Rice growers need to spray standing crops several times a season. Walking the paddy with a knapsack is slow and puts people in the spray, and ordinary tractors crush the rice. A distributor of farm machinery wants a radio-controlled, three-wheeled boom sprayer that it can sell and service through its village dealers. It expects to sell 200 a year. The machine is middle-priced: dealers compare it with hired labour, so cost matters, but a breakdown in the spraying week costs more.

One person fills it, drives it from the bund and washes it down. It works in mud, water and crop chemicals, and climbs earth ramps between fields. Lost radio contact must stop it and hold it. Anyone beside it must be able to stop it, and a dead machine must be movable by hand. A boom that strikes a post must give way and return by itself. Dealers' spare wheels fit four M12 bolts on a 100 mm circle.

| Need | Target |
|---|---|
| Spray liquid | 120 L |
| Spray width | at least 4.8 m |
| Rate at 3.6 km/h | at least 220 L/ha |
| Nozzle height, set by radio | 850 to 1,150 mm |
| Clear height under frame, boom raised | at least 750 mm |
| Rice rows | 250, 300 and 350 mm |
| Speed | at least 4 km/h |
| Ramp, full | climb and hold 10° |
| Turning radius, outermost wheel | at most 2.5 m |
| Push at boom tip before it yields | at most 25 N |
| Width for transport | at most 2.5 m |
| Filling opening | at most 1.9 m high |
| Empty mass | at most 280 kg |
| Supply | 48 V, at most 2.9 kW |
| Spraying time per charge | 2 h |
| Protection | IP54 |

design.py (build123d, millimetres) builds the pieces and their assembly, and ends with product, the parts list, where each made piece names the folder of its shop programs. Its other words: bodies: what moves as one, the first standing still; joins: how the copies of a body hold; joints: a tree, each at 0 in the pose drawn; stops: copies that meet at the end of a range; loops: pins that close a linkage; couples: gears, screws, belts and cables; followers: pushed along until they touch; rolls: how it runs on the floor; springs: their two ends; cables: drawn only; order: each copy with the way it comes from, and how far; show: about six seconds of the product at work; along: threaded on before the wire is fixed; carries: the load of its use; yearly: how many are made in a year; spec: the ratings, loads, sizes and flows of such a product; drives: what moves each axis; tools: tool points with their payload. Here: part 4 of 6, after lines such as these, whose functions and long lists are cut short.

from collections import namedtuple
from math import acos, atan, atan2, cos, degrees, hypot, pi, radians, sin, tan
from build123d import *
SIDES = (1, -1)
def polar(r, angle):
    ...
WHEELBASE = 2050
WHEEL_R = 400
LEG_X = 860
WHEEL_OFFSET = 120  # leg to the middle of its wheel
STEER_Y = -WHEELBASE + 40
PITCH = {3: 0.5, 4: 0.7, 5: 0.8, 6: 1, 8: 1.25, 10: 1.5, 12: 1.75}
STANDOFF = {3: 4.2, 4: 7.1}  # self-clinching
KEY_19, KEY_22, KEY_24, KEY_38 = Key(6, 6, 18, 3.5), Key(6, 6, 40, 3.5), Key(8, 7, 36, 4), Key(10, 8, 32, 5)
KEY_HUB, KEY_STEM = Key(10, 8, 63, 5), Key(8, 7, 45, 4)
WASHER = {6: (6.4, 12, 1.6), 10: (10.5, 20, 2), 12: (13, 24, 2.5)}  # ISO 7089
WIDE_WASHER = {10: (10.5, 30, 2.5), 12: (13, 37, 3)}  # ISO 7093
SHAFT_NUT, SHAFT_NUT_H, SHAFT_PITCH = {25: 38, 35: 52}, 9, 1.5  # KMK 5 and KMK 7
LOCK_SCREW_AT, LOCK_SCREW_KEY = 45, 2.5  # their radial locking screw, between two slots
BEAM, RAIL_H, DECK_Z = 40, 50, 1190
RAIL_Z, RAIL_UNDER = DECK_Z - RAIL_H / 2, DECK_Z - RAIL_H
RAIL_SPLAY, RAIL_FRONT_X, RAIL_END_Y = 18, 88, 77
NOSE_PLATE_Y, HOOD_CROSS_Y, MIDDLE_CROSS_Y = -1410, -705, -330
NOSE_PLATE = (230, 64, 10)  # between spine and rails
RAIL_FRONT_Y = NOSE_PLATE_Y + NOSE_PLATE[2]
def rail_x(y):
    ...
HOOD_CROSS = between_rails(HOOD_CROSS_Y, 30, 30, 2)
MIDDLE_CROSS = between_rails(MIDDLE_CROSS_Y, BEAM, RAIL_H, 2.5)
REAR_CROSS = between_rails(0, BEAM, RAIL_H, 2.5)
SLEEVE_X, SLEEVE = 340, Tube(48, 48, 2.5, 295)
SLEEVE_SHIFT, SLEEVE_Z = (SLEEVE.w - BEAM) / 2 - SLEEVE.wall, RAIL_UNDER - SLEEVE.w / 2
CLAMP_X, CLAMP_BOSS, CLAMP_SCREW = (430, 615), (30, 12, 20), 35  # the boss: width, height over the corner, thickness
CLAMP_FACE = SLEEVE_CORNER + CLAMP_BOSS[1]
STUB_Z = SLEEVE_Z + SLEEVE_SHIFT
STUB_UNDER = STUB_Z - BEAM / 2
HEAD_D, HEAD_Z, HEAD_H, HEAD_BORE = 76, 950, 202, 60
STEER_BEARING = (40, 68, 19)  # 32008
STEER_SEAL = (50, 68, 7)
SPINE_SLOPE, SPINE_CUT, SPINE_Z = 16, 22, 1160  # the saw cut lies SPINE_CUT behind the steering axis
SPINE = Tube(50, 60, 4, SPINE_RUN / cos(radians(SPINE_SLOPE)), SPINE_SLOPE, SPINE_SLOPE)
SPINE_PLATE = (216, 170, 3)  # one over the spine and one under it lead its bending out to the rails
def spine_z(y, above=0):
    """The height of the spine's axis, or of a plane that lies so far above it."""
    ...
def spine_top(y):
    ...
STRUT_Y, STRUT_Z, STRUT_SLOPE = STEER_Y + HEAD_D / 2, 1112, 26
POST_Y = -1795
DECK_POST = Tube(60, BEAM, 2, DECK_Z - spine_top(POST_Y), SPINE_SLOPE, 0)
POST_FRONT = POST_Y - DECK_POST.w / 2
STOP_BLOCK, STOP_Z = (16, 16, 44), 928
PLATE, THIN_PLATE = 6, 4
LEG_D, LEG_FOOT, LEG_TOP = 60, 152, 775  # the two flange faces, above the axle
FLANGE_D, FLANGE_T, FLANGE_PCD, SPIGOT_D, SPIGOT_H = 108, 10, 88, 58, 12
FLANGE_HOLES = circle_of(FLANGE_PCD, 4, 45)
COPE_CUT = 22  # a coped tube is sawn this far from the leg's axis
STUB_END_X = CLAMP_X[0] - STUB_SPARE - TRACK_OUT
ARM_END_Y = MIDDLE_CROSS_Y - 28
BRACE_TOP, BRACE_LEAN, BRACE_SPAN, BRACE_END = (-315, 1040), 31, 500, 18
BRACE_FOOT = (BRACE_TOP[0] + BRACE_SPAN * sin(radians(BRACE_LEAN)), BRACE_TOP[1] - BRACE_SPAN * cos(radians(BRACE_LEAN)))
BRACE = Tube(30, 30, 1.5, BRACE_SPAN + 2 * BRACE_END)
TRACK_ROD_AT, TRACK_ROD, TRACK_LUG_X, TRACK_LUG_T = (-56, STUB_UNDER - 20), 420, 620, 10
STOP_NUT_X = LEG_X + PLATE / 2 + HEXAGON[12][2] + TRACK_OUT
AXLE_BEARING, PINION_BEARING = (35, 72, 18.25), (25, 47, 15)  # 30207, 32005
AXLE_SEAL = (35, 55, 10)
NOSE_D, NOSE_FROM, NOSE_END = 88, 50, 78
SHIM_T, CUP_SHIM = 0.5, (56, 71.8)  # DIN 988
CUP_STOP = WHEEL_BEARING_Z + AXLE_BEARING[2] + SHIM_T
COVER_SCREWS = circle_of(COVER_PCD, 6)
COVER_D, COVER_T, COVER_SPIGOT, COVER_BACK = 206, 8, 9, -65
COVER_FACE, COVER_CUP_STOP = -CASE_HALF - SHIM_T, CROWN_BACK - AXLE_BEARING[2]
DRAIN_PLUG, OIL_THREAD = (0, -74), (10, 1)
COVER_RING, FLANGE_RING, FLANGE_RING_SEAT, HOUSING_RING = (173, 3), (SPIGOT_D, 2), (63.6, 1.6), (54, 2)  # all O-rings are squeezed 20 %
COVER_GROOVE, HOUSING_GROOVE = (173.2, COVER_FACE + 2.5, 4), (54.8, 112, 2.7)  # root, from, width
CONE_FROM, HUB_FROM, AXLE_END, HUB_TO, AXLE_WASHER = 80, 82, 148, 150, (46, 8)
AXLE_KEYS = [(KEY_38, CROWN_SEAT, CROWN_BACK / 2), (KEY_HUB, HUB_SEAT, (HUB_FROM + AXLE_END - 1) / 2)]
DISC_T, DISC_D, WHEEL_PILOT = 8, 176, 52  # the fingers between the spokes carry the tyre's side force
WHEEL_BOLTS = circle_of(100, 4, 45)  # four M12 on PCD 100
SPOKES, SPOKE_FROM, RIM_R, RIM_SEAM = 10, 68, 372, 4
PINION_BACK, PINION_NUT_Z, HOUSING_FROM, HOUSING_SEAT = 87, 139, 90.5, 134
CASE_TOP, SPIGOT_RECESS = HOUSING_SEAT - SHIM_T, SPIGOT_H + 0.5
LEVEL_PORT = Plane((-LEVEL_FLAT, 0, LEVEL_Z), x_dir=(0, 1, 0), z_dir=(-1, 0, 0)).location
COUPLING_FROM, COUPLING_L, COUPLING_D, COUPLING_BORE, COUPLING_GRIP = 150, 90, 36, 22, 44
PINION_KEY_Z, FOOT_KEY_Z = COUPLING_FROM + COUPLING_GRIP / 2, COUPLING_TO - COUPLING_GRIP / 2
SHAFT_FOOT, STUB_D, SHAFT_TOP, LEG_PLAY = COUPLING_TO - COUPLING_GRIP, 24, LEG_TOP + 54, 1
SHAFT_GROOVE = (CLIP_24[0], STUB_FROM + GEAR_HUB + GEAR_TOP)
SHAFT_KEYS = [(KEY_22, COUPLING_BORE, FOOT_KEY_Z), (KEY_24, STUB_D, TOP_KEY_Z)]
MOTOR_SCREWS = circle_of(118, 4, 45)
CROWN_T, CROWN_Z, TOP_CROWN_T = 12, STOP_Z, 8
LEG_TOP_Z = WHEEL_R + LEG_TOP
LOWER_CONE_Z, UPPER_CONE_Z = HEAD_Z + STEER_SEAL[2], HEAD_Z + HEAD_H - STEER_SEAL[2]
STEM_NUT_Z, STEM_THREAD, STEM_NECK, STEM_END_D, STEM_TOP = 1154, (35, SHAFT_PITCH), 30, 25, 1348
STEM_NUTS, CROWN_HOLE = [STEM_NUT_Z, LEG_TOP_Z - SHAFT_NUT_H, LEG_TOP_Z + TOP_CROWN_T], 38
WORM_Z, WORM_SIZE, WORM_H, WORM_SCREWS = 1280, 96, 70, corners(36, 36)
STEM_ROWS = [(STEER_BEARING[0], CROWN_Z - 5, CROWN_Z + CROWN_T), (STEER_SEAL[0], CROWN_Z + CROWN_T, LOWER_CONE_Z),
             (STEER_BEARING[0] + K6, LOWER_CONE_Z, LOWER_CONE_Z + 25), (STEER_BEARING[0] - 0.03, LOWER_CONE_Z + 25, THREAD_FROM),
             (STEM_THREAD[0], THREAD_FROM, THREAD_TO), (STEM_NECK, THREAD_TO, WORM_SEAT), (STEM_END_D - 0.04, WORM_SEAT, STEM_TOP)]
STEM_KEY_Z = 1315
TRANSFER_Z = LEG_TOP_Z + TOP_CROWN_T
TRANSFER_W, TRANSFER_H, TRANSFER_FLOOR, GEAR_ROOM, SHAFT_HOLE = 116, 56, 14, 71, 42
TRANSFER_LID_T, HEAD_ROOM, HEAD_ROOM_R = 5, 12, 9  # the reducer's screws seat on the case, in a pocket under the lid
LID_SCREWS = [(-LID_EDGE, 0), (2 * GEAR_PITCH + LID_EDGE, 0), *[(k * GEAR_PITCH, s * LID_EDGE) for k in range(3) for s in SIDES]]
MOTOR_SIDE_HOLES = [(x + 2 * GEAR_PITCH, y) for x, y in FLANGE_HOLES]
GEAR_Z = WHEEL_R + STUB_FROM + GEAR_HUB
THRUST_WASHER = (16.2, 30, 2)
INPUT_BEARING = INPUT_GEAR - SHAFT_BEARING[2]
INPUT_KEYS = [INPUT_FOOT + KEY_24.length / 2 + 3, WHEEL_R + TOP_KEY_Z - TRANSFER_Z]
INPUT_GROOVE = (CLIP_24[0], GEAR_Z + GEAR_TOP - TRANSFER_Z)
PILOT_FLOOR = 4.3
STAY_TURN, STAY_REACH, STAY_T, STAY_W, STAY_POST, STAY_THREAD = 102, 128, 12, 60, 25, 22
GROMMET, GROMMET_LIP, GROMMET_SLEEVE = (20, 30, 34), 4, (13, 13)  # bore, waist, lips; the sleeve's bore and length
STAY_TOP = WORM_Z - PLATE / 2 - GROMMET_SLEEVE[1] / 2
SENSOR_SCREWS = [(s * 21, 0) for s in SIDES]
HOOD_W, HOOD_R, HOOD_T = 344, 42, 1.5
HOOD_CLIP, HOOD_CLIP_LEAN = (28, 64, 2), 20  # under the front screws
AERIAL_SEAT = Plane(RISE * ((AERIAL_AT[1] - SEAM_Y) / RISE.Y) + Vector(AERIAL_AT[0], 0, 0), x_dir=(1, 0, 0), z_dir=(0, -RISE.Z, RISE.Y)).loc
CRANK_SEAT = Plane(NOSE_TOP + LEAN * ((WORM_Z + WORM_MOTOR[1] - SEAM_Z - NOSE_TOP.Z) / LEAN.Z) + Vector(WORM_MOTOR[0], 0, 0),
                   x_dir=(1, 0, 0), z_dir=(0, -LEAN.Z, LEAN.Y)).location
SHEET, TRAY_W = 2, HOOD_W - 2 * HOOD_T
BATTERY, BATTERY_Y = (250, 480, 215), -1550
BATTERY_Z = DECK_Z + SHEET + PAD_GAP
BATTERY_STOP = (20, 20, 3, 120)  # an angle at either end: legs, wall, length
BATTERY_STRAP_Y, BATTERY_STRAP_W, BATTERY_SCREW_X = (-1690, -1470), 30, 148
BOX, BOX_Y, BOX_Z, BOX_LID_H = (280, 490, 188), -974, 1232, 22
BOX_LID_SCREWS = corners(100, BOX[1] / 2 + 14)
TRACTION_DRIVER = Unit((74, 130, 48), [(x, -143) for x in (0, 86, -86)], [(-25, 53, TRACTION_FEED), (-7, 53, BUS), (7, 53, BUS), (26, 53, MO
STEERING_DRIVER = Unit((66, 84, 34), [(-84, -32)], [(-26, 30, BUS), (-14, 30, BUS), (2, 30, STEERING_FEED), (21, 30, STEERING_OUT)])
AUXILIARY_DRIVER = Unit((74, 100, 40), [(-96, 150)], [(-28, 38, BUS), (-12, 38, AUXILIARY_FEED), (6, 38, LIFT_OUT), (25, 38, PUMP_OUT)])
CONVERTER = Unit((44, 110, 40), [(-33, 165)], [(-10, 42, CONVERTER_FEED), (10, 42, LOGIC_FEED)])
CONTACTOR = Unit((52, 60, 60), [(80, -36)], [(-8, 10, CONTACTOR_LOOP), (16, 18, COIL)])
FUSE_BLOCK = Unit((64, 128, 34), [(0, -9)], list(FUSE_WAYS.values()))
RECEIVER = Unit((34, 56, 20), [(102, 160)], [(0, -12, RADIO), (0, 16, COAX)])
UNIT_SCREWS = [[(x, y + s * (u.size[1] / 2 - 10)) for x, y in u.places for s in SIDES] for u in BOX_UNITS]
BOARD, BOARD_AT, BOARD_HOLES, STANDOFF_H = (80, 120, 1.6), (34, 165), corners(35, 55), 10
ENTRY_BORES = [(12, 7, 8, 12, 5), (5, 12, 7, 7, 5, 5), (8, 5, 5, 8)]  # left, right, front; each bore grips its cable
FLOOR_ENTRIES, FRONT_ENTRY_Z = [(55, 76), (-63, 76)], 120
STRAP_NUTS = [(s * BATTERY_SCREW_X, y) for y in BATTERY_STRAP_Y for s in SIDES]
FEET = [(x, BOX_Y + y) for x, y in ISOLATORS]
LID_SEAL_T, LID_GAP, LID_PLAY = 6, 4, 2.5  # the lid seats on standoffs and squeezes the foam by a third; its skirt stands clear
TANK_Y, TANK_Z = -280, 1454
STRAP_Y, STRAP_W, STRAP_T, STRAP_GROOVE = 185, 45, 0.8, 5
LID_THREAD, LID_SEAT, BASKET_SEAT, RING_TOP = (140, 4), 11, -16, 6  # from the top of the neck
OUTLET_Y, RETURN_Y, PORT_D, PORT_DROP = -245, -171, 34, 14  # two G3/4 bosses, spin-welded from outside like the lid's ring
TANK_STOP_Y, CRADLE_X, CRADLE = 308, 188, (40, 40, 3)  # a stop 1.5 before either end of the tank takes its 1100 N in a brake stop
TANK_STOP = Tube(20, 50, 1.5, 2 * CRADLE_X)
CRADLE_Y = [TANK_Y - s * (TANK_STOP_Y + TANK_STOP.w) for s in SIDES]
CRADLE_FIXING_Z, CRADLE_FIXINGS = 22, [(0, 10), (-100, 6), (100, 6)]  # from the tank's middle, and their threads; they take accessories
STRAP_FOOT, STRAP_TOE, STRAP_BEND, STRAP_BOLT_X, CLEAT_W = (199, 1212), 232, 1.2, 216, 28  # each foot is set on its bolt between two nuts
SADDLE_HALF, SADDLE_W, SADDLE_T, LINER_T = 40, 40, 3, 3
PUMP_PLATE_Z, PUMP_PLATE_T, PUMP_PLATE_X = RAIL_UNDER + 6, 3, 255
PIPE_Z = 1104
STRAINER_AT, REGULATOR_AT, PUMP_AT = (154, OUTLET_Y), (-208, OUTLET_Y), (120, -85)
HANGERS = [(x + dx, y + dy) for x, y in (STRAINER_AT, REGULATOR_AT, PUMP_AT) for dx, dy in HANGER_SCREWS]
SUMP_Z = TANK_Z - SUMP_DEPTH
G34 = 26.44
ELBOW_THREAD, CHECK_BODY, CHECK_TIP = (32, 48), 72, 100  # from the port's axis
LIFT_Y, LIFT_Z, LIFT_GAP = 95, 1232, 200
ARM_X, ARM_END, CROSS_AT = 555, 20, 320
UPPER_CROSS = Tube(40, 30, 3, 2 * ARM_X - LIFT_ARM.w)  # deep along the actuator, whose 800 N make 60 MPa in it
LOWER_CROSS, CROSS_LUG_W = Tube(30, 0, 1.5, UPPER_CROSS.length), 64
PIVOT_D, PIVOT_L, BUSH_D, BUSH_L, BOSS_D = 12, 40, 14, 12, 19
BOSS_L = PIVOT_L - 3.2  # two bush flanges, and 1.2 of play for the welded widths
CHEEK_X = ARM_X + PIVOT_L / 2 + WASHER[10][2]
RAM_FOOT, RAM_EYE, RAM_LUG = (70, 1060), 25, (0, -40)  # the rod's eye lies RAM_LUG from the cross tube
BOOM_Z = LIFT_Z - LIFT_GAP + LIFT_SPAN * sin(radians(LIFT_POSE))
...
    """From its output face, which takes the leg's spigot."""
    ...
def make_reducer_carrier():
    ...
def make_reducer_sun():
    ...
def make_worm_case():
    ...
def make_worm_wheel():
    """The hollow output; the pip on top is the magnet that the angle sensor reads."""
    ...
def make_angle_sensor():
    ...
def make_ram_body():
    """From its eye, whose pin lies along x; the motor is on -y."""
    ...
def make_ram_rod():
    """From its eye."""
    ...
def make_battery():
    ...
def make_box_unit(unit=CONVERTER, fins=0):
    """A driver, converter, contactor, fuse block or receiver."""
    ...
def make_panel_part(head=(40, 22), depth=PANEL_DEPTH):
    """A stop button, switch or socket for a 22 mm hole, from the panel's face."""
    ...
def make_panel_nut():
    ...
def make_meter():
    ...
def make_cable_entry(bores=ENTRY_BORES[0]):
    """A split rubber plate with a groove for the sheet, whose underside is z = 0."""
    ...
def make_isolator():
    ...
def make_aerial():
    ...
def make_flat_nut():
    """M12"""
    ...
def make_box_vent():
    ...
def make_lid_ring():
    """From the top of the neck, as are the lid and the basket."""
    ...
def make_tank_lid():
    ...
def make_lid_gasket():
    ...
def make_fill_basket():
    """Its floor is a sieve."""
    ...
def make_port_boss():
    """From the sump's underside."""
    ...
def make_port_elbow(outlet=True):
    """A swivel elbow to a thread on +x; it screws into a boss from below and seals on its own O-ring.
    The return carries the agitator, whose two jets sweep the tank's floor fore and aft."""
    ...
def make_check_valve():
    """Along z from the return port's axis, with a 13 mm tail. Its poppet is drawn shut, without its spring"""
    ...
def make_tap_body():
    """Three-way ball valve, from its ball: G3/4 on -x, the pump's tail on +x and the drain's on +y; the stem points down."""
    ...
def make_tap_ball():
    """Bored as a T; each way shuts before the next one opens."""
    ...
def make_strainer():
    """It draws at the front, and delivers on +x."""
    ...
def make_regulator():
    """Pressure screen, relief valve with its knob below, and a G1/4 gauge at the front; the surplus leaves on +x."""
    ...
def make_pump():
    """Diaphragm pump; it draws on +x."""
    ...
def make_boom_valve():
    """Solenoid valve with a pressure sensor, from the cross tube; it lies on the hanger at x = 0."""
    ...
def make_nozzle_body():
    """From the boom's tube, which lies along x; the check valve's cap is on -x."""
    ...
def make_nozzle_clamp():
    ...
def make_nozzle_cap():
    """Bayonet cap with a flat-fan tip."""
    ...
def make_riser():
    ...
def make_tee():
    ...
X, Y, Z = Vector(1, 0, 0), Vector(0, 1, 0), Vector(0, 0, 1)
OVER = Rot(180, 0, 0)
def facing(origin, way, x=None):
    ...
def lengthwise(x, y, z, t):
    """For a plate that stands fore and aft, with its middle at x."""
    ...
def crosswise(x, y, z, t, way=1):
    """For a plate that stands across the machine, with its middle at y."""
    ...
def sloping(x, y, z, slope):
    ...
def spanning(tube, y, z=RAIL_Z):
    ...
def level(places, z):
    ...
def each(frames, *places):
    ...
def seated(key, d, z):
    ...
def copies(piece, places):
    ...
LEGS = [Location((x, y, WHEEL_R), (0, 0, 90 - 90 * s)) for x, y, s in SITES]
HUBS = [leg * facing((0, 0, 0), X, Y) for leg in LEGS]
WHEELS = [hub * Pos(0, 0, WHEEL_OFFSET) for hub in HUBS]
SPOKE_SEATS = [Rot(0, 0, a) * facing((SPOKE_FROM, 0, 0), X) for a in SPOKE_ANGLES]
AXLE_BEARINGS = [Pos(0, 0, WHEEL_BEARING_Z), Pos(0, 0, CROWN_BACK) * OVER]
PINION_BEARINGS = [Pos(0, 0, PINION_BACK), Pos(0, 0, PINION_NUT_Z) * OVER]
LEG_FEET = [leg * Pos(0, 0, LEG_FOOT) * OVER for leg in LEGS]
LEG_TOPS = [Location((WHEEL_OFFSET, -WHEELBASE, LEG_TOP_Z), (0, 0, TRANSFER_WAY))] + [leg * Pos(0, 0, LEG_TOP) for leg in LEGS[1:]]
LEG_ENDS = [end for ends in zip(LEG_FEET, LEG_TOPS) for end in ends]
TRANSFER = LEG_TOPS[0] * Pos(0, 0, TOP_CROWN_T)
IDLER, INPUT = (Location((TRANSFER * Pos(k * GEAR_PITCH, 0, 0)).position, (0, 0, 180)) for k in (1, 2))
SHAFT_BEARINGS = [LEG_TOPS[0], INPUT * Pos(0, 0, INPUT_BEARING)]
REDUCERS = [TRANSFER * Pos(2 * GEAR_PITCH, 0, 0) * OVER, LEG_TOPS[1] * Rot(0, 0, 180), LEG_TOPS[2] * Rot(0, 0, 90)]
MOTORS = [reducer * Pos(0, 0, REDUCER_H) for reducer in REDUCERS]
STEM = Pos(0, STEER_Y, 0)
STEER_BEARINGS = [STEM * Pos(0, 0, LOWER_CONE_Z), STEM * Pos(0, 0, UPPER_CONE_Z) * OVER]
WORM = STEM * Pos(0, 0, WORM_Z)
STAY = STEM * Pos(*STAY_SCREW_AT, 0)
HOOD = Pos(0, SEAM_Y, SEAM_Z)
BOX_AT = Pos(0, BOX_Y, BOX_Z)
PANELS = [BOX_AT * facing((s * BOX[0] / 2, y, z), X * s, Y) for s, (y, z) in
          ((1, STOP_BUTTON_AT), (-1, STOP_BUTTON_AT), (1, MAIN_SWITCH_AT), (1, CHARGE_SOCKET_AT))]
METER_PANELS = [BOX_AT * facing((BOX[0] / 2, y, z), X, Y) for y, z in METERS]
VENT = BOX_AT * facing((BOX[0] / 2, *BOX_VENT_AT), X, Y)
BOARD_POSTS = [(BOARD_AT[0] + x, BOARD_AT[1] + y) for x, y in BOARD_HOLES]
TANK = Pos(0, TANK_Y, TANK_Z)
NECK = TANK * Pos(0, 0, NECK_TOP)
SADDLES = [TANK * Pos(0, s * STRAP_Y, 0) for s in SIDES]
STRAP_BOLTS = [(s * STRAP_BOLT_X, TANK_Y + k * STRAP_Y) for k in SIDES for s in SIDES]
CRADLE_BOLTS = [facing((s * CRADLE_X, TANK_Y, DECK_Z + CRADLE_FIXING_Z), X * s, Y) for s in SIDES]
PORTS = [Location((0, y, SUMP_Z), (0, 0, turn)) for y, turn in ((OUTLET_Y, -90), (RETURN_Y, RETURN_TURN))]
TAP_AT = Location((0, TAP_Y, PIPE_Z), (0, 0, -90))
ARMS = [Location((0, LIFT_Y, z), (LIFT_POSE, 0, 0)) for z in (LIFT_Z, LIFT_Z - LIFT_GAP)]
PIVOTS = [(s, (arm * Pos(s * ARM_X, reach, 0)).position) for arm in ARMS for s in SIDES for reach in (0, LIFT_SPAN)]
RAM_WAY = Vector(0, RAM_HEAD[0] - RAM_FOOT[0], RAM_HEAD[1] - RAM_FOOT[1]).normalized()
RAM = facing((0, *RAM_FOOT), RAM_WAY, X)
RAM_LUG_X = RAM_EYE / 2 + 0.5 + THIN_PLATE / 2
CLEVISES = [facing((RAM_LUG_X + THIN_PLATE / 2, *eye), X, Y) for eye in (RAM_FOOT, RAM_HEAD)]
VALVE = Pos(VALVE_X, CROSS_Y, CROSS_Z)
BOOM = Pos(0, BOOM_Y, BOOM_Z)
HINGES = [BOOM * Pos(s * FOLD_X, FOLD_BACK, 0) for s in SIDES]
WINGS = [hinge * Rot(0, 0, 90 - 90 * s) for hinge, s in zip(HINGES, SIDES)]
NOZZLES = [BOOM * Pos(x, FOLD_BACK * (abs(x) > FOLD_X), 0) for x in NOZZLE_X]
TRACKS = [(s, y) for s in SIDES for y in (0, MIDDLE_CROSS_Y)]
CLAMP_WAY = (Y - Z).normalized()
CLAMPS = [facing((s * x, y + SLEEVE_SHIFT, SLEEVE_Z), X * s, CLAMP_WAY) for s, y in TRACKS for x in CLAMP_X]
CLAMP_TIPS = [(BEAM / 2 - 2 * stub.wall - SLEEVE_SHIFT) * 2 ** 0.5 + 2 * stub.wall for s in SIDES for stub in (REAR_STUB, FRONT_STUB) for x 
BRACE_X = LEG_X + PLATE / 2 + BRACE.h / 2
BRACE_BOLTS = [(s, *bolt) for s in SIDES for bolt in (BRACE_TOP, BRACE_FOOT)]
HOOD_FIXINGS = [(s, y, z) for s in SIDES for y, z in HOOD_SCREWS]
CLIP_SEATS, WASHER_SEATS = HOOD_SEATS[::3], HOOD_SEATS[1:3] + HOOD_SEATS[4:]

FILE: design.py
# The cable guides, each with the tube that it hangs from; the cables run along a guide's y.
# The last one is the fork's: it holds the front motor's cables on the steering axis, 90 over the tyre, so that steering only twists them.
GUIDE_X, SPINE_GUIDE_Y, RAIL_GUIDE_Y, SLEEVE_GUIDE_X = -100, (-1760, -1875), -640, 570
SPINE_GUIDES = [("Spine-1", Location((0, y, spine_z(y)), (SPINE_SLOPE, 0, 0)) * Pos(0, 0, -SPINE.w / 2)) for y in SPINE_GUIDE_Y]
GUIDES = [SPINE_GUIDES[0],
          ("Nose plate-1", Pos(0, NOSE_PLATE_Y + NOSE_PLATE[2] / 2, DECK_Z - NOSE_PLATE[1])),
          ("Hood cross tube-1", Pos(GUIDE_X, HOOD_CROSS_Y, DECK_Z - HOOD_CROSS.h)),
          ("Middle cross tube-1", Pos(GUIDE_X, MIDDLE_CROSS_Y, RAIL_UNDER)),
          ("Rear cross tube-1", Pos(GUIDE_X, 0, RAIL_UNDER)),
          *[(f"Rail-{k}", Location((s * rail_x(RAIL_GUIDE_Y), RAIL_GUIDE_Y, RAIL_UNDER), (0, 0, -s * RAIL_SPLAY))) for k, s in enumerate(SIDES, 1)],
          *[(f"Track sleeve-{2 * k}", Pos(s * SLEEVE_GUIDE_X, MIDDLE_CROSS_Y, RAIL_UNDER - SLEEVE.w)) for k, s in enumerate(SIDES, 1)],
          SPINE_GUIDES[1], ("Stem-1", STEM * Pos(0, 0, STEM_ROWS[0][1]))]

if __name__ == "__main__":
    lock_nut_10, clinch_nut, flat_nut = make_nut(10), make_clinch_nut(6), make_flat_nut()
    wide_washer_10, wide_washer_12 = make_washer(WIDE_WASHER[10]), make_washer(WIDE_WASHER[12])
    assembly = Compound(children=[
        # frame
        STEM * Pos(0, 0, HEAD_Z) * make_head_tube(),  # Head tube-1
        sloping(0, STEER_Y + SPINE_CUT, spine_z(STEER_Y + SPINE_CUT), SPINE_SLOPE) * make_spine(),  # Spine-1
        sloping(0, STRUT_Y, STRUT_Z, -STRUT_SLOPE) * make_head_strut(),  # Head strut-1
        facing((0, POST_Y, spine_top(POST_Y)), Z, Y) * make_deck_post(),  # Deck post-1
        *copies(make_spine_plate(), [Location((0, NOSE_PLATE_Y, spine_z(NOSE_PLATE_Y, above)), (SPINE_SLOPE, 0, 0))
                                     for above in (SPINE.w / 2, -SPINE.w / 2 - SPINE_PLATE[2])]),  # Spine plate
        lengthwise(0, POST_FRONT + DECK_POST.w, DECK_Z, PLATE) * make_deck_rib(),  # Deck rib-1
        STEM * Pos(0, HEAD_D / 2 + STOP_BLOCK[1] / 2, STOP_Z) * make_steering_stop(),  # Steering stop-1
        STEM * Location((0, 0, HEAD_Z + HEAD_H - STAY_T), (0, 0, STAY_TURN)) * make_bracket_stay(),  # Bracket stay-1
        STAY * Location((0, 0, HEAD_Z + HEAD_H), (0, 0, STAY_TURN)) * make_stay_post(),  # Stay post-1
        crosswise(0, NOSE_PLATE_Y + NOSE_PLATE[2] / 2, DECK_Z, NOSE_PLATE[2]) * make_nose_plate(),  # Nose plate-1
        *copies(make_rail(), [facing((s * RAIL_FRONT_X, RAIL_FRONT_Y, RAIL_Z), (*polar(1, 90 - s * RAIL_SPLAY), 0), (*polar(s, -s * RAIL_SPLAY), 0)) for s in SIDES]),  # Rail
        spanning(HOOD_CROSS, HOOD_CROSS_Y, DECK_Z - HOOD_CROSS.h / 2) * make_hood_cross_tube(),  # Hood cross tube-1
        spanning(MIDDLE_CROSS, MIDDLE_CROSS_Y) * make_middle_cross_tube(),  # Middle cross tube-1
        spanning(REAR_CROSS, 0) * make_rear_cross_tube(),  # Rear cross tube-1
        *copies(make_track_sleeve(), [facing((s * SLEEVE_X, y + SLEEVE_SHIFT, SLEEVE_Z), X * s, CLAMP_WAY) * Rot(0, 0, -45) for s, y in TRACKS]),  # Track sleeve
        *copies(make_clamp_boss(), each(CLAMPS, Pos(0, 0, -CLAMP_BOSS[2] / 2))),  # Clamp boss
        *copies(make_track_lug(), [lengthwise(s * TRACK_LUG_X, *TRACK_ROD_AT, TRACK_LUG_T) for s in SIDES]),  # Track lug
        *copies(make_lift_post(), [lengthwise(s * (CHEEK_X + PLATE / 2), LIFT_Y, LIFT_Z, PLATE) for s in SIDES]),  # Lift post
        *copies(make_actuator_lug(), [lengthwise(s * RAM_LUG_X, *RAM_FOOT, THIN_PLATE) for s in SIDES]),  # Actuator lug
        *copies(make_cable_guide(), [place * OVER for tube, place in GUIDES]),  # Cable guide
        Pos(0, 0, PUMP_PLATE_Z) * make_pump_plate(),  # Pump plate-1
        *copies(make_cradle_angle(), [facing((s * CRADLE_X, CRADLE_Y[s > 0], DECK_Z), -Y * s, X * s) for s in SIDES]),  # Cradle angle
        *copies(make_tank_stop(), [spanning(TANK_STOP, TANK_Y + s * (TANK_STOP_Y + TANK_STOP.w / 2), DECK_Z + TANK_STOP.h / 2) for s in SIDES]),  # Tank stop
        *copies(wide_washer_10, each(CRADLE_BOLTS, Pos(0, 0, CRADLE[2]))),  # Cradle washer
        *copies(make_bolt(10, 20), each(CRADLE_BOLTS, Pos(0, 0, CRADLE[2] + WIDE_WASHER[10][2]))),  # Cradle bolt
        *copies(lock_nut_10, each(CRADLE_BOLTS, OVER)),  # Cradle nut
        *copies(make_button_screw(6, 8), each(CRADLE_BOLTS, *[Pos(y, 0, CRADLE[2]) for y, m in CRADLE_FIXINGS[1:]])),  # Cradle screw
        *copies(make_saddle_web(), each(SADDLES, crosswise(0, 0, 0, THIN_PLATE))),  # Saddle web
        *copies(make_saddle_band(), each(SADDLES, Rot(0, 90 - SADDLE_HALF, 0))),  # Saddle band
        *copies(make_saddle_liner(), each(SADDLES, Rot(0, 90 - SADDLE_HALF, 0))),  # Saddle liner
        Pos(0, 0, DECK_Z) * make_battery_tray(),  # Battery tray-1
        *copies(make_battery_stop(), [facing((-s * BATTERY_STOP[3] / 2, BATTERY_Y + s * (BATTERY[1] / 2 + 1), DECK_Z + SHEET), X * s, Y * s) for s in SIDES]),  # Battery stop
        Pos(0, 0, DECK_Z) * make_box_shelf(),  # Box shelf-1
        *copies(clinch_nut, [facing((s * (TRAY_W / 2 - SHEET), y, z), -X * s) for s, y, z in HOOD_FIXINGS]),  # Hood nut
        *copies(clinch_nut, each(level(STRAP_NUTS + FEET, DECK_Z), OVER)),  # Deck nut
        # legs
        *copies(make_leg_tube(), each(LEGS, Pos(0, 0, LEG_FOOT + FLANGE_T))),  # Leg tube
        *copies(make_leg_flange(), LEG_ENDS),  # Leg flange
        *copies(make_leg_arm(), [facing((s * LEG_X, -COPE_CUT, STUB_Z), -Y, Z) for s in SIDES]),  # Leg arm
        *copies(make_square_plug(), [facing((s * LEG_X, ARM_END_Y, STUB_Z), -Y, Z) for s in SIDES]),  # Arm plug
        *copies(make_rear_stub(), [facing((s * STUB_END_X, 0, STUB_Z), X * s, Z) for s in SIDES]),  # Rear stub
        *copies(make_front_stub(), [facing((s * STUB_END_X, MIDDLE_CROSS_Y, STUB_Z), X * s, Z) for s in SIDES]),  # Front stub
        *copies(make_leg_gusset(), [crosswise(s * (LEG_X - LEG_D / 2), 0, STUB_UNDER, THIN_PLATE, -s) for s in SIDES]),  # Leg gusset
        *copies(make_corner_gusset(), [crosswise(s * (LEG_X - PLATE / 2), MIDDLE_CROSS_Y - 12, STUB_UNDER, THIN_PLATE, -s) for s in SIDES]),  # Corner gusset
        *copies(make_track_gusset(), [lengthwise(s * LEG_X, *TRACK_ROD_AT, PLATE) for s in SIDES]),  # Track gusset
        *copies(make_brace_top_lug(), [lengthwise(s * LEG_X, *BRACE_TOP, PLATE) for s in SIDES]),  # Brace top lug
        *copies(make_brace_foot_lug(), [lengthwise(s * LEG_X, *BRACE_FOOT, PLATE) for s in SIDES]),  # Brace foot lug
        *copies(make_brace(), [sloping(s * BRACE_X, *BRACE_TOP, BRACE_LEAN - 90) * Pos(0, 0, -BRACE_END) for s in SIDES]),  # Brace
        *copies(make_brace_sleeve(), [facing((s * (BRACE_X - BRACE.h / 2), y, z), X * s) for s, y, z in BRACE_BOLTS]),  # Brace sleeve
        *copies(make_bolt(10, 50), [facing((s * (BRACE_X + BRACE.h / 2), y, z), X * s) for s, y, z in BRACE_BOLTS]),  # Brace bolt
        *copies(lock_nut_10, [facing((s * (LEG_X - PLATE / 2), y, z), -X * s) for s, y, z in BRACE_BOLTS]),  # Brace nut
        *copies(make_bolt(10, CLAMP_SCREW), [clamp * facing((tip + CLAMP_SCREW, 0, 0), X) for clamp, tip in zip(CLAMPS, CLAMP_TIPS)]),  # Clamp screw
        *copies(make_nut(10, False), each(CLAMPS, facing((CLAMP_FACE, 0, 0), X))),  # Clamp nut
        *copies(turned((12, -TRACK_ROD, 0)), [facing((s * (TRACK_LUG_X - 15 + TRACK_ROD), *TRACK_ROD_AT), X * s) for s in SIDES]),  # Track rod
        *copies(make_nut(12, False), [facing((s * x, *TRACK_ROD_AT), X * s * way) for s in SIDES for x, way in
                                      ((TRACK_LUG_X + TRACK_LUG_T / 2, 1), (LEG_X - PLATE / 2, -1), (LEG_X + PLATE / 2, 1))]),  # Rod nut
        *copies(make_nut(12), [facing((s * STOP_NUT_X, *TRACK_ROD_AT), X * s) for s in SIDES]),  # Stop nut
        # hubs and wheels
        *copies(make_hub_case(), HUBS),  # Hub case
        *copies(make_hub_cover(), HUBS),  # Hub cover
        *copies(make_cover_shim(), each(HUBS, Pos(0, 0, COVER_FACE))),  # Cover shim
        *copies(make_oil_plug(), each(HUBS, Pos(*DRAIN_PLUG, COVER_FACE - COVER_T) * OVER) + each(LEGS, LEVEL_PORT)),  # Oil plug
        *copies(make_o_ring(), each(HUBS, Pos(0, 0, COVER_GROOVE[1] + COVER_GROOVE[2] / 2))),  # Cover O-ring
        *copies(make_o_ring(FLANGE_RING), each(LEG_FEET, Pos(0, 0, FLANGE_RING_SEAT[1] / 2))),  # Flange O-ring
        *copies(make_cap_screw(6, 20), each(HUBS, *each(level(COVER_SCREWS, COVER_FACE - COVER_T), OVER))),  # Cover screw
        *copies(make_taper_roller(AXLE_BEARING, False), each(HUBS, *AXLE_BEARINGS)),  # Axle bearing cup
        *copies(make_taper_roller(AXLE_BEARING), each(HUBS, *AXLE_BEARINGS)),  # Axle bearing cone
        *copies(make_washer((*CUP_SHIM, SHIM_T)), each(HUBS, Pos(0, 0, CUP_STOP - SHIM_T))),  # Bearing shim
        *copies(make_lip_seal(AXLE_SEAL), each(HUBS, Pos(0, 0, NOSE_END - AXLE_SEAL[2]))),  # Axle seal
        *copies(make_axle(), HUBS),  # Axle
        *copies(make_key(KEY_38), each(HUBS, seated(*AXLE_KEYS[0]))),  # Crown key
        *copies(make_key(KEY_HUB), each(HUBS, seated(*AXLE_KEYS[1]))),  # Hub key
        *copies(make_crown_wheel(), each(HUBS, OVER)),  # Crown wheel
        *copies(make_wheel_hub(), HUBS),  # Wheel hub
        *copies(make_axle_washer(), each(HUBS, Pos(0, 0, HUB_TO))),  # Axle washer
        *copies(make_bolt(12, 35), each(HUBS, Pos(0, 0, HUB_TO + AXLE_WASHER[1]))),  # Axle bolt
        *copies(make_wheel_disc(), each(WHEELS, Pos(0, 0, -DISC_T / 2))),  # Wheel disc
        *copies(make_spoke(), each(WHEELS, *SPOKE_SEATS)),  # Spoke
        *copies(make_spoke_cap(), each(WHEELS, *each(SPOKE_SEATS, OVER))),  # Spoke cap
        *copies(make_rim(), each(WHEELS, Rot(0, 0, RIM_SEAM))),  # Rim
        *copies(make_tyre(), WHEELS),  # Tyre
        *copies(make_washer(WASHER[12]), each(WHEELS, *level(WHEEL_BOLTS, DISC_T / 2))),  # Wheel washer
        *copies(make_bolt(12, 25), each(WHEELS, *level(WHEEL_BOLTS, DISC_T / 2 + WASHER[12][2]))),  # Wheel bolt
        # drives
        *copies(make_pinion_housing(), LEGS),  # Pinion housing
        *copies(make_pinion_shim(), each(LEGS, Pos(0, 0, CASE_TOP))),  # Pinion shim
        *copies(make_o_ring(HOUSING_RING), each(LEGS, Pos(0, 0, HOUSING_GROOVE[1] + HOUSING_GROOVE[2] / 2))),  # Housing O-ring
        *copies(make_taper_roller(PINION_BEARING, False), each(LEGS, *PINION_BEARINGS)),  # Pinion bearing cup
        *copies(make_taper_roller(PINION_BEARING), each(LEGS, *PINION_BEARINGS)),  # Pinion bearing cone
        *copies(make_pinion(), LEGS),  # Bevel pinion
        *copies(make_shaft_nut(PINION_BEARING[0]), each(LEGS, Location((0, 0, PINION_NUT_Z), (0, 0, 180 - LOCK_SCREW_AT)))),  # Pinion nut
        *copies(make_coupling(), each(LEGS, Pos(0, 0, COUPLING_FROM))),  # Coupling
        *copies(make_key(KEY_22), each(LEGS, seated(KEY_22, COUPLING_BORE, PINION_KEY_Z), seated(*SHAFT_KEYS[0]))),  # Coupling key
        *copies(make_cap_screw(10, 50), each(LEG_FEET, *each(level(FLANGE_HOLES, -FLANGE_T), OVER))),  # Foot screw
        *copies(make_cap_screw(10, 40), each(LEG_TOPS[:1], *each(level(FLANGE_HOLES, -FLANGE_T), OVER))),  # Crown screw
        *copies(make_cap_screw(10, 30), each(LEG_TOPS[1:], *each(level(FLANGE_HOLES, -FLANGE_T), OVER))),  # Flange screw
        LEGS[0] * make_drive_shaft(),  # Drive shaft-1
        *copies(make_rear_shaft(), LEGS[1:]),  # Rear shaft
        *copies(make_ball_bearing(), SHAFT_BEARINGS),  # Shaft bearing inner
        *copies(make_ball_bearing(False), SHAFT_BEARINGS),  # Shaft bearing outer
        *copies(make_key(KEY_24), each(LEGS, seated(*SHAFT_KEYS[1])) + [INPUT * seated(KEY_24, STUB_D, z) for z in INPUT_KEYS]),  # Drive key
        *copies(make_reducer_case(), REDUCERS),  # Reducer case
        *copies(make_reducer_carrier(), [INPUT * OVER, *LEG_TOPS[1:]]),  # Reducer carrier
        *copies(make_reducer_sun(), REDUCERS),  # Reducer sun
        *copies(make_motor_stator(), MOTORS),  # Motor stator
        *copies(make_motor_rotor(), MOTORS),  # Motor rotor
        *copies(make_motor_brake(), MOTORS),  # Motor brake
        *copies(make_motor_cap(), MOTORS),  # Motor cap
        *copies(make_cap_screw(6, 20), each(MOTORS, *each(level(MOTOR_SCREWS, -10), OVER))),  # Motor screw
        # transfer case
        TRANSFER * make_transfer_case(),  # Transfer case-1
        TRANSFER * Pos(0, 0, TRANSFER_H) * make_transfer_lid(),  # Transfer lid-1
        *copies(make_cap_screw(6, 20), each([TRANSFER], *level(LID_SCREWS, TRANSFER_H + TRANSFER_LID_T))),  # Transfer lid screw
        *copies(make_cap_screw(10, 65), each([TRANSFER], *level(MOTOR_SIDE_HOLES, TRANSFER_H - HEAD_ROOM))),  # Transfer screw
        *copies(make_transfer_gear(), [LEGS[0] * Pos(0, 0, GEAR_Z - WHEEL_R), INPUT * Pos(0, 0, GEAR_Z - TRANSFER_Z)]),  # Transfer gear
        *copies(make_circlip(), [LEGS[0] * Pos(0, 0, SHAFT_GROOVE[1]), INPUT * Pos(0, 0, INPUT_GROOVE[1])]),  # Gear circlip
        IDLER * Pos(0, 0, GEAR_Z - TRANSFER_Z) * make_idler_gear(),  # Idler gear-1
        IDLER * Pos(0, 0, GEAR_Z - TRANSFER_Z) * make_needle_bearing(),  # Idler bearing-1
        IDLER * Pos(0, 0, TRANSFER_FLOOR) * make_washer(THRUST_WASHER),  # Idler washer-1
        IDLER * make_idler_pin(),  # Idler pin-1
        INPUT * make_input_shaft(),  # Input shaft-1
        INPUT * Pos(0, 0, INPUT_BEARING - PILOT_FLOOR) * make_pilot_ring(),  # Pilot ring-1
        # steering
        STEM * Pos(0, 0, HEAD_Z) * make_stem(),  # Stem-1
        STEM * Pos(0, 0, CROWN_Z) * make_lower_crown(),  # Lower crown-1
        Pos(WHEEL_OFFSET, -WHEELBASE, LEG_TOP_Z) * make_upper_crown(),  # Upper crown-1
        *copies(make_taper_roller(STEER_BEARING, False), STEER_BEARINGS),  # Steering bearing cup
        *copies(make_taper_roller(STEER_BEARING), STEER_BEARINGS),  # Steering bearing cone
        *copies(make_lip_seal(STEER_SEAL), each(STEER_BEARINGS, OVER)),  # Steering seal
        STEM * Pos(0, 0, UPPER_CONE_Z) * make_stem_spacer(),  # Stem spacer-1
        *copies(make_shaft_nut(), [STEM * Pos(0, 0, z) for z in STEM_NUTS]),  # Stem nut
        STEM * seated(KEY_STEM, STEM_END_D, STEM_KEY_Z) * make_key(KEY_STEM),  # Stem key-1
        WORM * Pos(0, 0, -PLATE) * make_steering_bracket(),  # Steering bracket-1
        WORM * make_worm_case(),  # Steering gearmotor-1
        WORM * make_worm_wheel(),  # Steering output-1
        *copies(make_cap_screw(8, 20), each([WORM], *each(level(WORM_SCREWS, -PLATE), OVER))),  # Gearmotor screw
        STAY * Pos(0, 0, WORM_Z - PLATE) * make_grommet(),  # Stay grommet-1
        STAY * Pos(0, 0, STAY_TOP) * make_washer((GROMMET_SLEEVE[0], GROMMET[0], GROMMET_SLEEVE[1])),  # Stay sleeve-1
        STAY * Pos(0, 0, STAY_TOP + GROMMET_SLEEVE[1]) * wide_washer_10,  # Stay washer-1
        STAY * Pos(0, 0, STAY_TOP + GROMMET_SLEEVE[1] + WIDE_WASHER[10][2]) * make_cap_screw(10, 35),  # Stay screw-1
        WORM * Pos(0, 0, WORM_H + 6) * make_angle_sensor(),  # Angle sensor-1
        *copies(make_cap_screw(4, 10), each([WORM], *level(SENSOR_SCREWS, WORM_H + 10))),  # Sensor screw
        # battery and control box
        Pos(0, BATTERY_Y, DECK_Z + SHEET) * make_battery_pad(),  # Battery pad-1
        Pos(0, BATTERY_Y, BATTERY_Z) * make_battery(),  # Battery-1
        *copies(make_battery_strap(), [Pos(0, y, DECK_Z + SHEET) for y in BATTERY_STRAP_Y]),  # Battery strap
        *copies(make_cap_screw(6, 12), level(STRAP_NUTS, DECK_Z + 2 * SHEET)),  # Battery screw
        *copies(make_isolator(), level(FEET, DECK_Z + SHEET)),  # Box isolator
        BOX_AT * make_control_box(),  # Control box-1
        BOX_AT * Pos(0, BOX[1] / 2, 0) * make_box_back(),  # Box back-1
        BOX_AT * Location((0, -BOX[1] / 2, 0), (0, 0, 180)) * make_box_front(),  # Box front-1
        VENT * make_box_vent(),  # Box vent-1
        VENT * Pos(0, 0, -SHEET) * OVER * flat_nut,  # Vent nut-1
        *copies(make_cap_screw(6, 12), level(FEET, BOX_Z + SHEET)),  # Box screw
        *copies(make_box_unit(TRACTION_DRIVER, 7), each([BOX_AT], *level(TRACTION_DRIVER.places, SHEET))),  # Traction driver
        BOX_AT * Pos(*STEERING_DRIVER.places[0], SHEET) * make_box_unit(STEERING_DRIVER, 6),  # Steering driver-1
        BOX_AT * Pos(*AUXILIARY_DRIVER.places[0], SHEET) * make_box_unit(AUXILIARY_DRIVER, 7),  # Auxiliary driver-1
        BOX_AT * Pos(*CONVERTER.places[0], SHEET) * make_box_unit(CONVERTER, 4),  # Converter-1
        BOX_AT * Pos(*CONTACTOR.places[0], SHEET) * make_box_unit(CONTACTOR),  # Contactor-1
        BOX_AT * Pos(*FUSE_BLOCK.places[0], SHEET) * make_box_unit(FUSE_BLOCK),  # Fuse block-1
        BOX_AT * Pos(*RECEIVER.places[0], SHEET) * make_box_unit(RECEIVER),  # Receiver-1
        *copies(make_button_screw(5, 10), each([BOX_AT], *each(level(sum(UNIT_SCREWS, []), 0), OVER))),  # Unit screw
        *copies(turned((STANDOFF[3], 0, STANDOFF_H), bore=3), each([BOX_AT], *level(BOARD_POSTS, 0))),  # Board standoff
        BOX_AT * Pos(*BOARD_AT, STANDOFF_H) * make_controller_board(),  # Controller board-1

        *copies(make_button_screw(3, 6), each([BOX_AT], *level(BOARD_POSTS, STANDOFF_H + BOARD[2]))),  # Board screw
        *copies(make_panel_part(), PANELS[:2]),  # Stop button
        PANELS[2] * make_panel_part((34, 24)),  # Main switch-1
        PANELS[3] * make_panel_part((30, 18)),  # Charge socket-1
        *copies(make_panel_nut(), each(PANELS, Pos(0, 0, -SHEET) * OVER)),  # Panel nut
        *copies(make_meter(), METER_PANELS),  # Meter
        BOX_AT * Pos(*FLOOR_ENTRIES[0], 0) * make_cable_entry(ENTRY_BORES[0]),  # Left cable entry-1
        BOX_AT * Pos(*FLOOR_ENTRIES[1], 0) * make_cable_entry(ENTRY_BORES[1]),  # Right cable entry-1
        BOX_AT * facing((0, -BOX[1] / 2, FRONT_ENTRY_Z), Y, X) * make_cable_entry(ENTRY_BORES[2]),  # Front cable entry-1
        *copies(turned((STANDOFF[4], 0, SHEET + LID_GAP), bore=4), each([BOX_AT], *level(BOX_LID_SCREWS, BOX[2] - SHEET))),  # Lid standoff
        BOX_AT * Pos(0, 0, BOX[2] + LID_GAP - LID_SEAL_T) * make_box_seal(),  # Box seal-1
        BOX_AT * Pos(0, 0, BOX[2] + LID_GAP + SHEET) * OVER * make_box_lid(),  # Box lid-1
        *copies(make_button_screw(4, 10), each([BOX_AT], *level(BOX_LID_SCREWS, BOX[2] + LID_GAP + SHEET))),  # Box lid screw
        # hood
        HOOD * make_hood_nose(),  # Hood nose-1
        HOOD * make_hood_front(),  # Hood front-1
        HOOD * make_hood_rear(),  # Hood rear-1
        HOOD * AERIAL_SEAT * make_aerial(),  # Aerial-1
        HOOD * AERIAL_SEAT * Pos(0, 0, -HOOD_T) * OVER * flat_nut,  # Aerial nut-1
        HOOD * CRANK_SEAT * make_hood_plug(),  # Hood plug-1
        *copies(make_hood_clip(), [seat * Rot(0, 0, -s * HOOD_CLIP_LEAN) for seat, s in zip(CLIP_SEATS, SIDES)]),  # Hood clip
        *copies(make_washer(), WASHER_SEATS),  # Hood washer
        *copies(make_button_screw(6, 12), each(CLIP_SEATS, Pos(0, 0, HOOD_CLIP[2])) + each(WASHER_SEATS, Pos(0, 0, WASHER[6][2]))),  # Hood screw
        # tank and plumbing
        TANK * make_tank(),  # Tank-1
        NECK * make_lid_ring(),  # Lid ring-1
        NECK * make_fill_basket(),  # Fill basket-1
        NECK * Pos(0, 0, LID_SEAT) * make_lid_gasket(),  # Lid gasket-1
        NECK * make_tank_lid(),  # Tank lid-1
        *copies(make_tank_strap(), SADDLES),  # Tank strap
        *copies(make_strap_cleat(), level(STRAP_BOLTS, STRAP_FOOT[1] + STRAP_T)),  # Strap cleat
        *copies(make_bolt(8, 40), each(level(STRAP_BOLTS, DECK_Z), OVER)),  # Strap bolt
        *copies(make_nut(8, False, True), level(STRAP_BOLTS, DECK_Z + CRADLE[2]) + each(level(STRAP_BOLTS, STRAP_FOOT[1]), OVER)),  # Strap jam nut
        *copies(make_nut(8), level(STRAP_BOLTS, STRAP_FOOT[1] + STRAP_T + THIN_PLATE)),  # Strap nut
        *copies(make_port_boss(), PORTS),  # Port boss
        PORTS[0] * make_port_elbow(),  # Tank outlet-1
        PORTS[1] * make_port_elbow(False),  # Tank return-1
        PORTS[1] * facing((0, 0, PIPE_Z - SUMP_Z), X, Y) * make_check_valve(),  # Check valve-1
        TAP_AT * make_tap_body(),  # Tap body-1
        TAP_AT * make_tap_ball(),  # Tap ball-1
        Pos(*STRAINER_AT, PUMP_PLATE_Z) * make_strainer(),  # Strainer-1
        Pos(*REGULATOR_AT, PUMP_PLATE_Z) * make_regulator(),  # Regulator-1
        Pos(*PUMP_AT, PUMP_PLATE_Z) * make_pump(),  # Pump-1
        *copies(make_cap_screw(6, 16), level(HANGERS, PUMP_PLATE_Z + PUMP_PLATE_T)),  # Hanger screw
        # lift
        *copies(make_lift_arm(), each(ARMS, *[facing((s * ARM_X, -ARM_END, 0), Y, Z) for s in SIDES])),  # Lift arm
        ARMS[0] * spanning(UPPER_CROSS, CROSS_AT, 0) * make_upper_cross_tube(),  # Upper cross tube-1
        ARMS[1] * spanning(LOWER_CROSS, CROSS_AT, 0) * make_lower_cross_tube(),  # Lower cross tube-1
        *copies(make_arm_boss(), [facing(p - X * BOSS_L / 2, X) for s, p in PIVOTS]),  # Arm boss
        *copies(make_pivot_bush(), [facing(p + X * k * BOSS_L / 2, X * k) for s, p in PIVOTS for k in SIDES]),  # Arm bush
        *copies(make_shoulder_screw(), [facing(p + X * s * PIVOT_L / 2, -X * s) for s, p in PIVOTS]),  # Pivot screw
        *copies(make_washer(WASHER[10]), [facing(p + X * s * PIVOT_L / 2, X * s) for s, p in PIVOTS]),  # Pivot washer
        *copies(lock_nut_10, [facing(p + X * s * (CHEEK_X + PLATE - ARM_X), X * s) for s, p in PIVOTS]),  # Pivot nut
        *copies(make_rod_lug(), [lengthwise(s * RAM_LUG_X, CROSS_Y, CROSS_Z, THIN_PLATE) for s in SIDES]),  # Rod lug
        RAM * make_ram_body(),  # Actuator body-1
        facing((0, *RAM_HEAD), RAM_WAY, X) * make_ram_rod(),  # Actuator rod-1
        *copies(make_clevis_pin(), CLEVISES),  # Clevis pin
        *copies(make_e_clip(), each(CLEVISES, Location((0, 0, -CLEVIS_GRIP - E_CLIP[2]), (0, 0, 180)))),  # Clevis clip
        VALVE * facing((0, 0, 0), X, Y) * make_valve_hanger(),  # Valve hanger-1
        VALVE * make_boom_valve(),  # Boom valve-1
        *copies(make_cap_screw(6, 16), [VALVE * facing((THIN_PLATE, y, z), X) for y, z in VALVE_SCREWS]),  # Valve screw
        # boom
        *copies(make_boom_tube(), [BOOM * facing((-BOOM_TUBE.length / 2, 0, z), X) for z in (0, LIFT_GAP)]),  # Boom tube
        *copies(make_boom_cheek(), [lengthwise(s * (CHEEK_X + PLATE / 2), BOOM_PIVOT_Y, BOOM_Z, PLATE) for s in SIDES]),  # Boom cheek
        *copies(make_boom_upright(), [BOOM * Pos(s * FOLD_X, 0, UPRIGHT_FROM) for s in SIDES]),  # Boom upright
        *copies(make_square_plug(UPRIGHT), [BOOM * Pos(s * FOLD_X, 0, UPRIGHT_FROM) * end for s in SIDES for end in (OVER, Pos(0, 0, UPRIGHT.length))]),  # Upright plug
        *copies(make_keyed_lug(), each(HINGES, Pos(0, 0, LUG_Z[0]))),  # Keyed lug
        *copies(make_hinge_lug(), each(HINGES, Pos(0, 0, LUG_Z[1]))),  # Hinge lug
        *copies(make_cam_nose(), each(HINGES, Pos(0, 0, CAM_Z))),  # Cam nose
        *copies(make_cam_track(), each(WINGS, Pos(0, 0, CAM_Z))),  # Cam track
        *copies(make_bolt(PIVOT_D, PIN_L), each(HINGES, Pos(0, 0, PIN_Z))),  # Hinge pin
        *copies(wide_washer_12, each(HINGES, Pos(0, 0, LUG_Z[0]) * OVER)),  # Hinge washer
        *copies(make_nut(12), each(HINGES, Pos(0, 0, LUG_Z[0] - WIDE_WASHER[12][2]) * OVER)),  # Hinge nut
        *copies(make_pin_cap(), each(HINGES, Pos(0, 0, PIN_Z))),  # Pin cap
        *copies(make_spring_guide(), each(HINGES, Pos(0, 0, SPRING_Z + SPRING_FITTED))),  # Spring guide
        *copies(wide_washer_12, each(HINGES, Pos(0, 0, SPRING_Z) * OVER)),  # Spring seat
        *copies(make_die_spring(), each(HINGES, Pos(0, 0, SPRING_Z))),  # Wing spring
        *copies(make_wing_knuckle(), each(WINGS, Pos(0, 0, KNUCKLE_FROM))),  # Wing knuckle
        *copies(make_pivot_bush(), each(WINGS, Pos(0, 0, KNUCKLE_FROM) * OVER, Pos(0, 0, KNUCKLE_TO))),  # Wing bush
        *copies(make_wing_stop(), [HINGES[0] * Pos(0, 0, WING_STOP_Z), HINGES[1] * Pos(0, 0, WING_STOP_Z + HINGE_T) * Rot(0, 180, 0)]),  # Wing stop
        *copies(make_wing_tube(), each(WINGS, facing((WING_CUT, 0, 0), X, Z))),  # Wing tube
        *copies(make_wing_stay(), each(WINGS, Pos(0, 0, STAY_Z) * Rot(0, 90 + STAY_SLOPE, 0) * Rot(0, 0, 180) * Pos(0, 0, STAY_CUT))),  # Wing stay
        *copies(make_round_plug(), each(WINGS, facing((TIP_X - FOLD_X, 0, 0), X))),  # Wing plug
        *copies(make_nozzle_body(), NOZZLES),  # Nozzle body
        *copies(make_nozzle_clamp(), NOZZLES),  # Nozzle clamp
        *copies(make_button_screw(4, 20), each(NOZZLES, *level(NOZZLE_SCREWS, 8))),  # Nozzle screw
        *copies(make_nozzle_cap(), NOZZLES),  # Nozzle cap
        *copies(make_riser(), each(NOZZLES[1:-1], Pos(*NOZZLE_INLET, 0))),  # Nozzle riser
        *copies(make_tee(), each(NOZZLES[1:-1], Pos(*NOZZLE_INLET, TEE_Z))),  # Nozzle tee
    ])


# ================================================================ the product
FRONT, LEFT, RIGHT = 1, 2, 3
FRAME_PAINT, HOOD_PAINT, BLACK = "#14282c paint", "#1766b0 paint", "black plastic"
S355, S235, STAINLESS, ALLOY = "structural steel S355", "mild steel S235", "stainless steel 304", "aluminium 5052-H32"


def made(material, finish, *names, **more):
    return {name: {"folder": name.lower().replace(" ", "_"), "material": material, "finish": finish, **more} for name in names}


def standard(size, *names, finish="stainless steel"):
    return {name: {"bought": size, "finish": finish} for name in names}


def bought(names, what, material, finish, grams, *threads):
    piece = {"bought": what, "material": material, "finish": finish, "grams": grams, **({"threads": sum(threads, [])} if threads else {})}
    return {name: piece for name in ([names] if isinstance(names, str) else names)}


def thread(male, d, start, end, pitch=None):
    return [{"male": male, "d": d, "pitch": pitch or PITCH[d], "from": list(start), "to": list(end)}]


def nuts(m, places, z0, z1):
    return sum((thread(False, m, (x, y, z0), (x, y, z1)) for x, y in places), [])


def unit_nuts(unit):
    return nuts(5, [(0, s * (unit.size[1] / 2 - 10)) for s in SIDES], 0, 10)


MOTOR = "brushless motor 48 V 800 W 3000 rpm IP65 with Hall sensors and 4 N m spring brake (coil 12 V 16 W), latching hand release with microswitch"
REDUCER = "planetary reducer 25:1, hollow output 24"
BEVELS = "bevel gear pair m 3, 14:56, with shank pinion, case-hardened"
GEARMOTOR = "DC motor 48 V 150 W with self-locking worm gear 600:1 (planetary 10:1, worm 60:1), hollow output 25, 8 mm hexagon socket in the worm's free end"
ACTUATOR = "linear actuator 48 V 60 W 1500 N 10 mm/s, static 4000 N, stroke 150, IP66, self-locking, with adjustable limit switches"
TAP = "three-way ball valve G3/4, T-port, with two 19 mm tails"
G34_PITCH = 1.814
ELBOW_THREADS = thread(True, G34, (0, 0, -PORT_DROP), (0, 0, 0), G34_PITCH) + thread(True, G34, *[(x, 0, PIPE_Z - SUMP_Z) for x in ELBOW_THREAD], G34_PITCH)

PIECES = {
    **made(S355, FRAME_PAINT, "Head tube", "Spine", "Spine plate", "Head strut", "Deck post", "Nose plate", "Rail", "Hood cross tube", "Middle cross tube",
           "Rear cross tube", "Track sleeve", "Leg tube", "Leg flange", "Leg arm", "Rear stub", "Front stub", "Brace", "Stem", "Lower crown",
           "Upper crown", "Lift arm", "Upper cross tube", "Lower cross tube", "Arm boss", "Wheel disc", "Spoke", "Rim", "Brace sleeve", "Tank stop"),
    **made(S235, FRAME_PAINT, "Steering stop", "Bracket stay", "Stay post", "Track lug", "Lift post", "Actuator lug", "Pump plate", "Cradle angle", "Saddle web",
           "Saddle band", "Battery tray", "Box shelf", "Leg gusset", "Corner gusset", "Track gusset", "Brace top lug", "Brace foot lug", "Spoke cap",
           "Steering bracket", "Rod lug", "Valve hanger", "Battery strap", "Cable guide", "Deck rib", "Battery stop", "Clamp boss"),
    **made("aluminium A356", FRAME_PAINT, "Hub case"),
    **made("aluminium 6061-T6", FRAME_PAINT, "Hub cover", "Pinion housing", "Transfer case"),
    **made(ALLOY, FRAME_PAINT, "Transfer lid"),
    **made("aluminium 6061-T6", "aluminium", "Pilot ring"),
    **made("alloy steel 42CrMo4", "blackened steel", "Axle", "Drive shaft", "Rear shaft", "Input shaft", "Coupling"),
    **made("case-hardening steel 16MnCr5", "blackened steel", "Transfer gear", "Idler gear", "Idler pin"),
    **made("steel C45", "zinc steel", "Wheel hub"),
    **made(STAINLESS, "stainless steel", "Axle washer", "Cover shim", "Pinion shim", "Stem spacer", "Strap cleat", "Hood clip", "Boom tube", "Boom cheek",
           "Boom upright", "Hinge lug", "Keyed lug", "Cam track", "Spring guide", "Wing knuckle", "Wing stop", "Wing tube", "Wing stay"),
    **made(STAINLESS, "stainless steel", "Tank strap", flexible=True),
    **made("phosphor bronze", "bronze", "Cam nose"),
    **made("rubber NR", "black rubber", "Tyre"),
    **made("rubber EPDM", "black rubber", "Saddle liner"),
    **made("foam", "black rubber", "Battery pad", "Box seal"),
    **made(ALLOY, HOOD_PAINT, "Hood nose", "Hood front", "Hood rear"),
    **made(ALLOY, "#a9b8ab paint", "Control box", "Box front", "Box back", "Box lid"),
    **made("HDPE", "#7fd650 plastic", "Tank"),
    **made("FR4", "green", "Controller board"),
    **standard("CLINCH M6", "Hood nut", "Deck nut"), **standard("STANDOFF M4x6", "Lid standoff"), **standard("STANDOFF M3x10", "Board standoff"),
    **standard("ISO4017 M12x35", "Axle bolt"), **standard("ISO4017 M12x25", "Wheel bolt"), **standard("ISO4017 M10x50", "Brace bolt"),
    **standard(f"ISO4017 M10x{CLAMP_SCREW}", "Clamp screw"), **standard("ISO4017 M10x20", "Cradle bolt"), **standard("ISO4017 M8x40", "Strap bolt"),
    **standard(f"ROD M12x{TRACK_ROD}", "Track rod"), **standard("ISO4032 M12", "Rod nut"), **standard("ISO4032 M10", "Clamp nut"),
    **standard("ISO7040 M12", "Hinge nut", "Stop nut"), **standard("ISO7040 M10", "Brace nut", "Cradle nut", "Pivot nut"), **standard("ISO7040 M8", "Strap nut"),
    **standard("ISO4035 M8", "Strap jam nut"), **standard("ISO7089 M6", "Hood washer"),
    **standard("ISO7089 M10", "Pivot washer"), **standard("ISO7089 M12", "Wheel washer"),  # hardened, 300 HV
    **standard("ISO4762 M10x65", "Transfer screw"), **standard("ISO4762 M10x50", "Foot screw"), **standard("ISO4762 M10x40", "Crown screw"),
    **standard("ISO4762 M10x35", "Stay screw"), **standard("ISO4762 M10x30", "Flange screw"), **standard("ISO4762 M8x20", "Gearmotor screw"),
    **standard("ISO4762 M6x20", "Cover screw", "Motor screw", "Transfer lid screw"), **standard("ISO4762 M6x16", "Hanger screw", "Valve screw"),
    **standard("ISO4762 M6x12", "Battery screw", "Box screw"), **standard("ISO4762 M4x10", "Sensor screw"),
    **standard("ISO7380 M6x12", "Hood screw"), **standard("ISO7380 M6x8", "Cradle screw"), **standard("ISO7380 M5x10", "Unit screw"),
    **standard("ISO7380 M4x20", "Nozzle screw"), **standard("ISO7380 M4x10", "Box lid screw"), **standard("ISO7380 M3x6", "Board screw"),
    **standard("DIN6799 9", "Clevis clip"), **standard("BEARING 6005", "Shaft bearing inner", "Shaft bearing outer", finish="steel"),
    **standard("ORING 173x3", "Cover O-ring", finish="black rubber"), **standard("ORING 58x2", "Flange O-ring", finish="black rubber"),
    **standard("ORING 54x2", "Housing O-ring", finish="black rubber"), **bought("Bearing shim", "shim ring DIN 988 56x72x0.5", "steel", "steel", 6),
    **bought(("Cradle washer", "Stay washer"), "wide washer ISO 7093 M10, stainless", "stainless steel", "stainless steel", 12),
    **bought(("Hinge washer", "Spring seat"), "wide washer ISO 7093 M12, stainless", "stainless steel", "stainless steel", 22),
    **bought("Axle bearing cup", "taper roller bearing 30207", "steel", "steel", 110),
    **bought("Axle bearing cone", "taper roller bearing 30207", "steel", "steel", 210),
    **bought("Pinion bearing cup", "taper roller bearing 32005", "steel", "steel", 40),
    **bought("Pinion bearing cone", "taper roller bearing 32005", "steel", "steel", 70),
    **bought("Steering bearing cup", "taper roller bearing 32008", "steel", "steel", 90),
    **bought("Steering bearing cone", "taper roller bearing 32008", "steel", "steel", 180),
    **bought("Idler bearing", "drawn cup needle bearing HK1620", "steel", "steel", 22),
    **bought("Idler washer", "sintered bronze thrust washer 16x30x2", "bronze", "bronze", 7),
    **bought("Axle seal", "cassette shaft seal 35x55x10 NBR", "rubber NBR", "black rubber", 22),
    **bought("Steering seal", "shaft seal 50x68x7 NBR", "rubber NBR", "black rubber", 18),
    **bought("Oil plug", "screw plug DIN 908 M10x1 with sealing ring", "stainless steel", "stainless steel", 8,
             thread(True, OIL_THREAD[0], (0, 0, 0), (0, 0, -8), OIL_THREAD[1])),
    **bought("Crown key", "parallel key DIN 6885 A 10x8x32", "steel", "steel", 19),
    **bought("Hub key", "parallel key DIN 6885 A 10x8x63", "steel", "steel", 38),
    **bought("Coupling key", "parallel key DIN 6885 A 6x6x40", "steel", "steel", 11),
    **bought("Drive key", "parallel key DIN 6885 A 8x7x36", "steel", "steel", 15),
    **bought("Stem key", "parallel key DIN 6885 A 8x7x45", "steel", "steel", 19),
    **bought("Gear circlip", "circlip DIN 471 24x1.2", "spring steel", "blackened steel", 1.8),
    **bought("Stem nut", "lock nut KMK 7 with locking screw, M35x1.5", "steel", "steel", 65,
             thread(False, STEM_THREAD[0], (0, 0, 0), (0, 0, SHAFT_NUT_H), SHAFT_PITCH)),
    **bought("Pinion nut", "lock nut KMK 5 with locking screw, M25x1.5", "steel", "steel", 30,
             thread(False, PINION_BEARING[0], (0, 0, 0), (0, 0, SHAFT_NUT_H), SHAFT_PITCH)),
    **bought("Stay grommet", "torque arm grommet 20x30x14, polyurethane 95 Shore A", "TPU", "black rubber", 11),
    **bought("Stay sleeve", "spacer sleeve 13x20x13, stainless", "stainless steel", "stainless steel", 18),
    **bought("Pivot screw", "shoulder screw 12x40, M10x23, stainless", "stainless steel", "stainless steel", 64, thread(True, 10, (0, 0, 0), (0, 0, -PIVOT_THREAD))),
    **bought("Hinge pin", f"hexagon bolt DIN 931 M12x{PIN_L}, stainless", "stainless steel", "stainless steel", 295,
             thread(True, PIVOT_D, (0, 0, PIN_THREAD - PIN_L), (0, 0, -PIN_L))),
    **bought("Wing spring", "die spring ISO 10243 32x64, 99 N/mm, coated", "spring steel", "black paint", 125),
    **bought(("Arm bush", "Wing bush"), "flanged polymer bush 12x14x12", "acetal (POM)", BLACK, 1),
    **bought("Clevis pin", "clevis pin 12x40 with groove, hardened, zinc plated", "steel", "zinc steel", 40),
    **bought("Arm plug", "ribbed tube plug 40x40", "LDPE", BLACK, 7), **bought("Upright plug", "ribbed tube plug 25x25", "LDPE", BLACK, 3),
    **bought("Hood plug", "rubber plug for a 20 mm hole in 1.5 mm sheet", "rubber EPDM", "black rubber", 4),
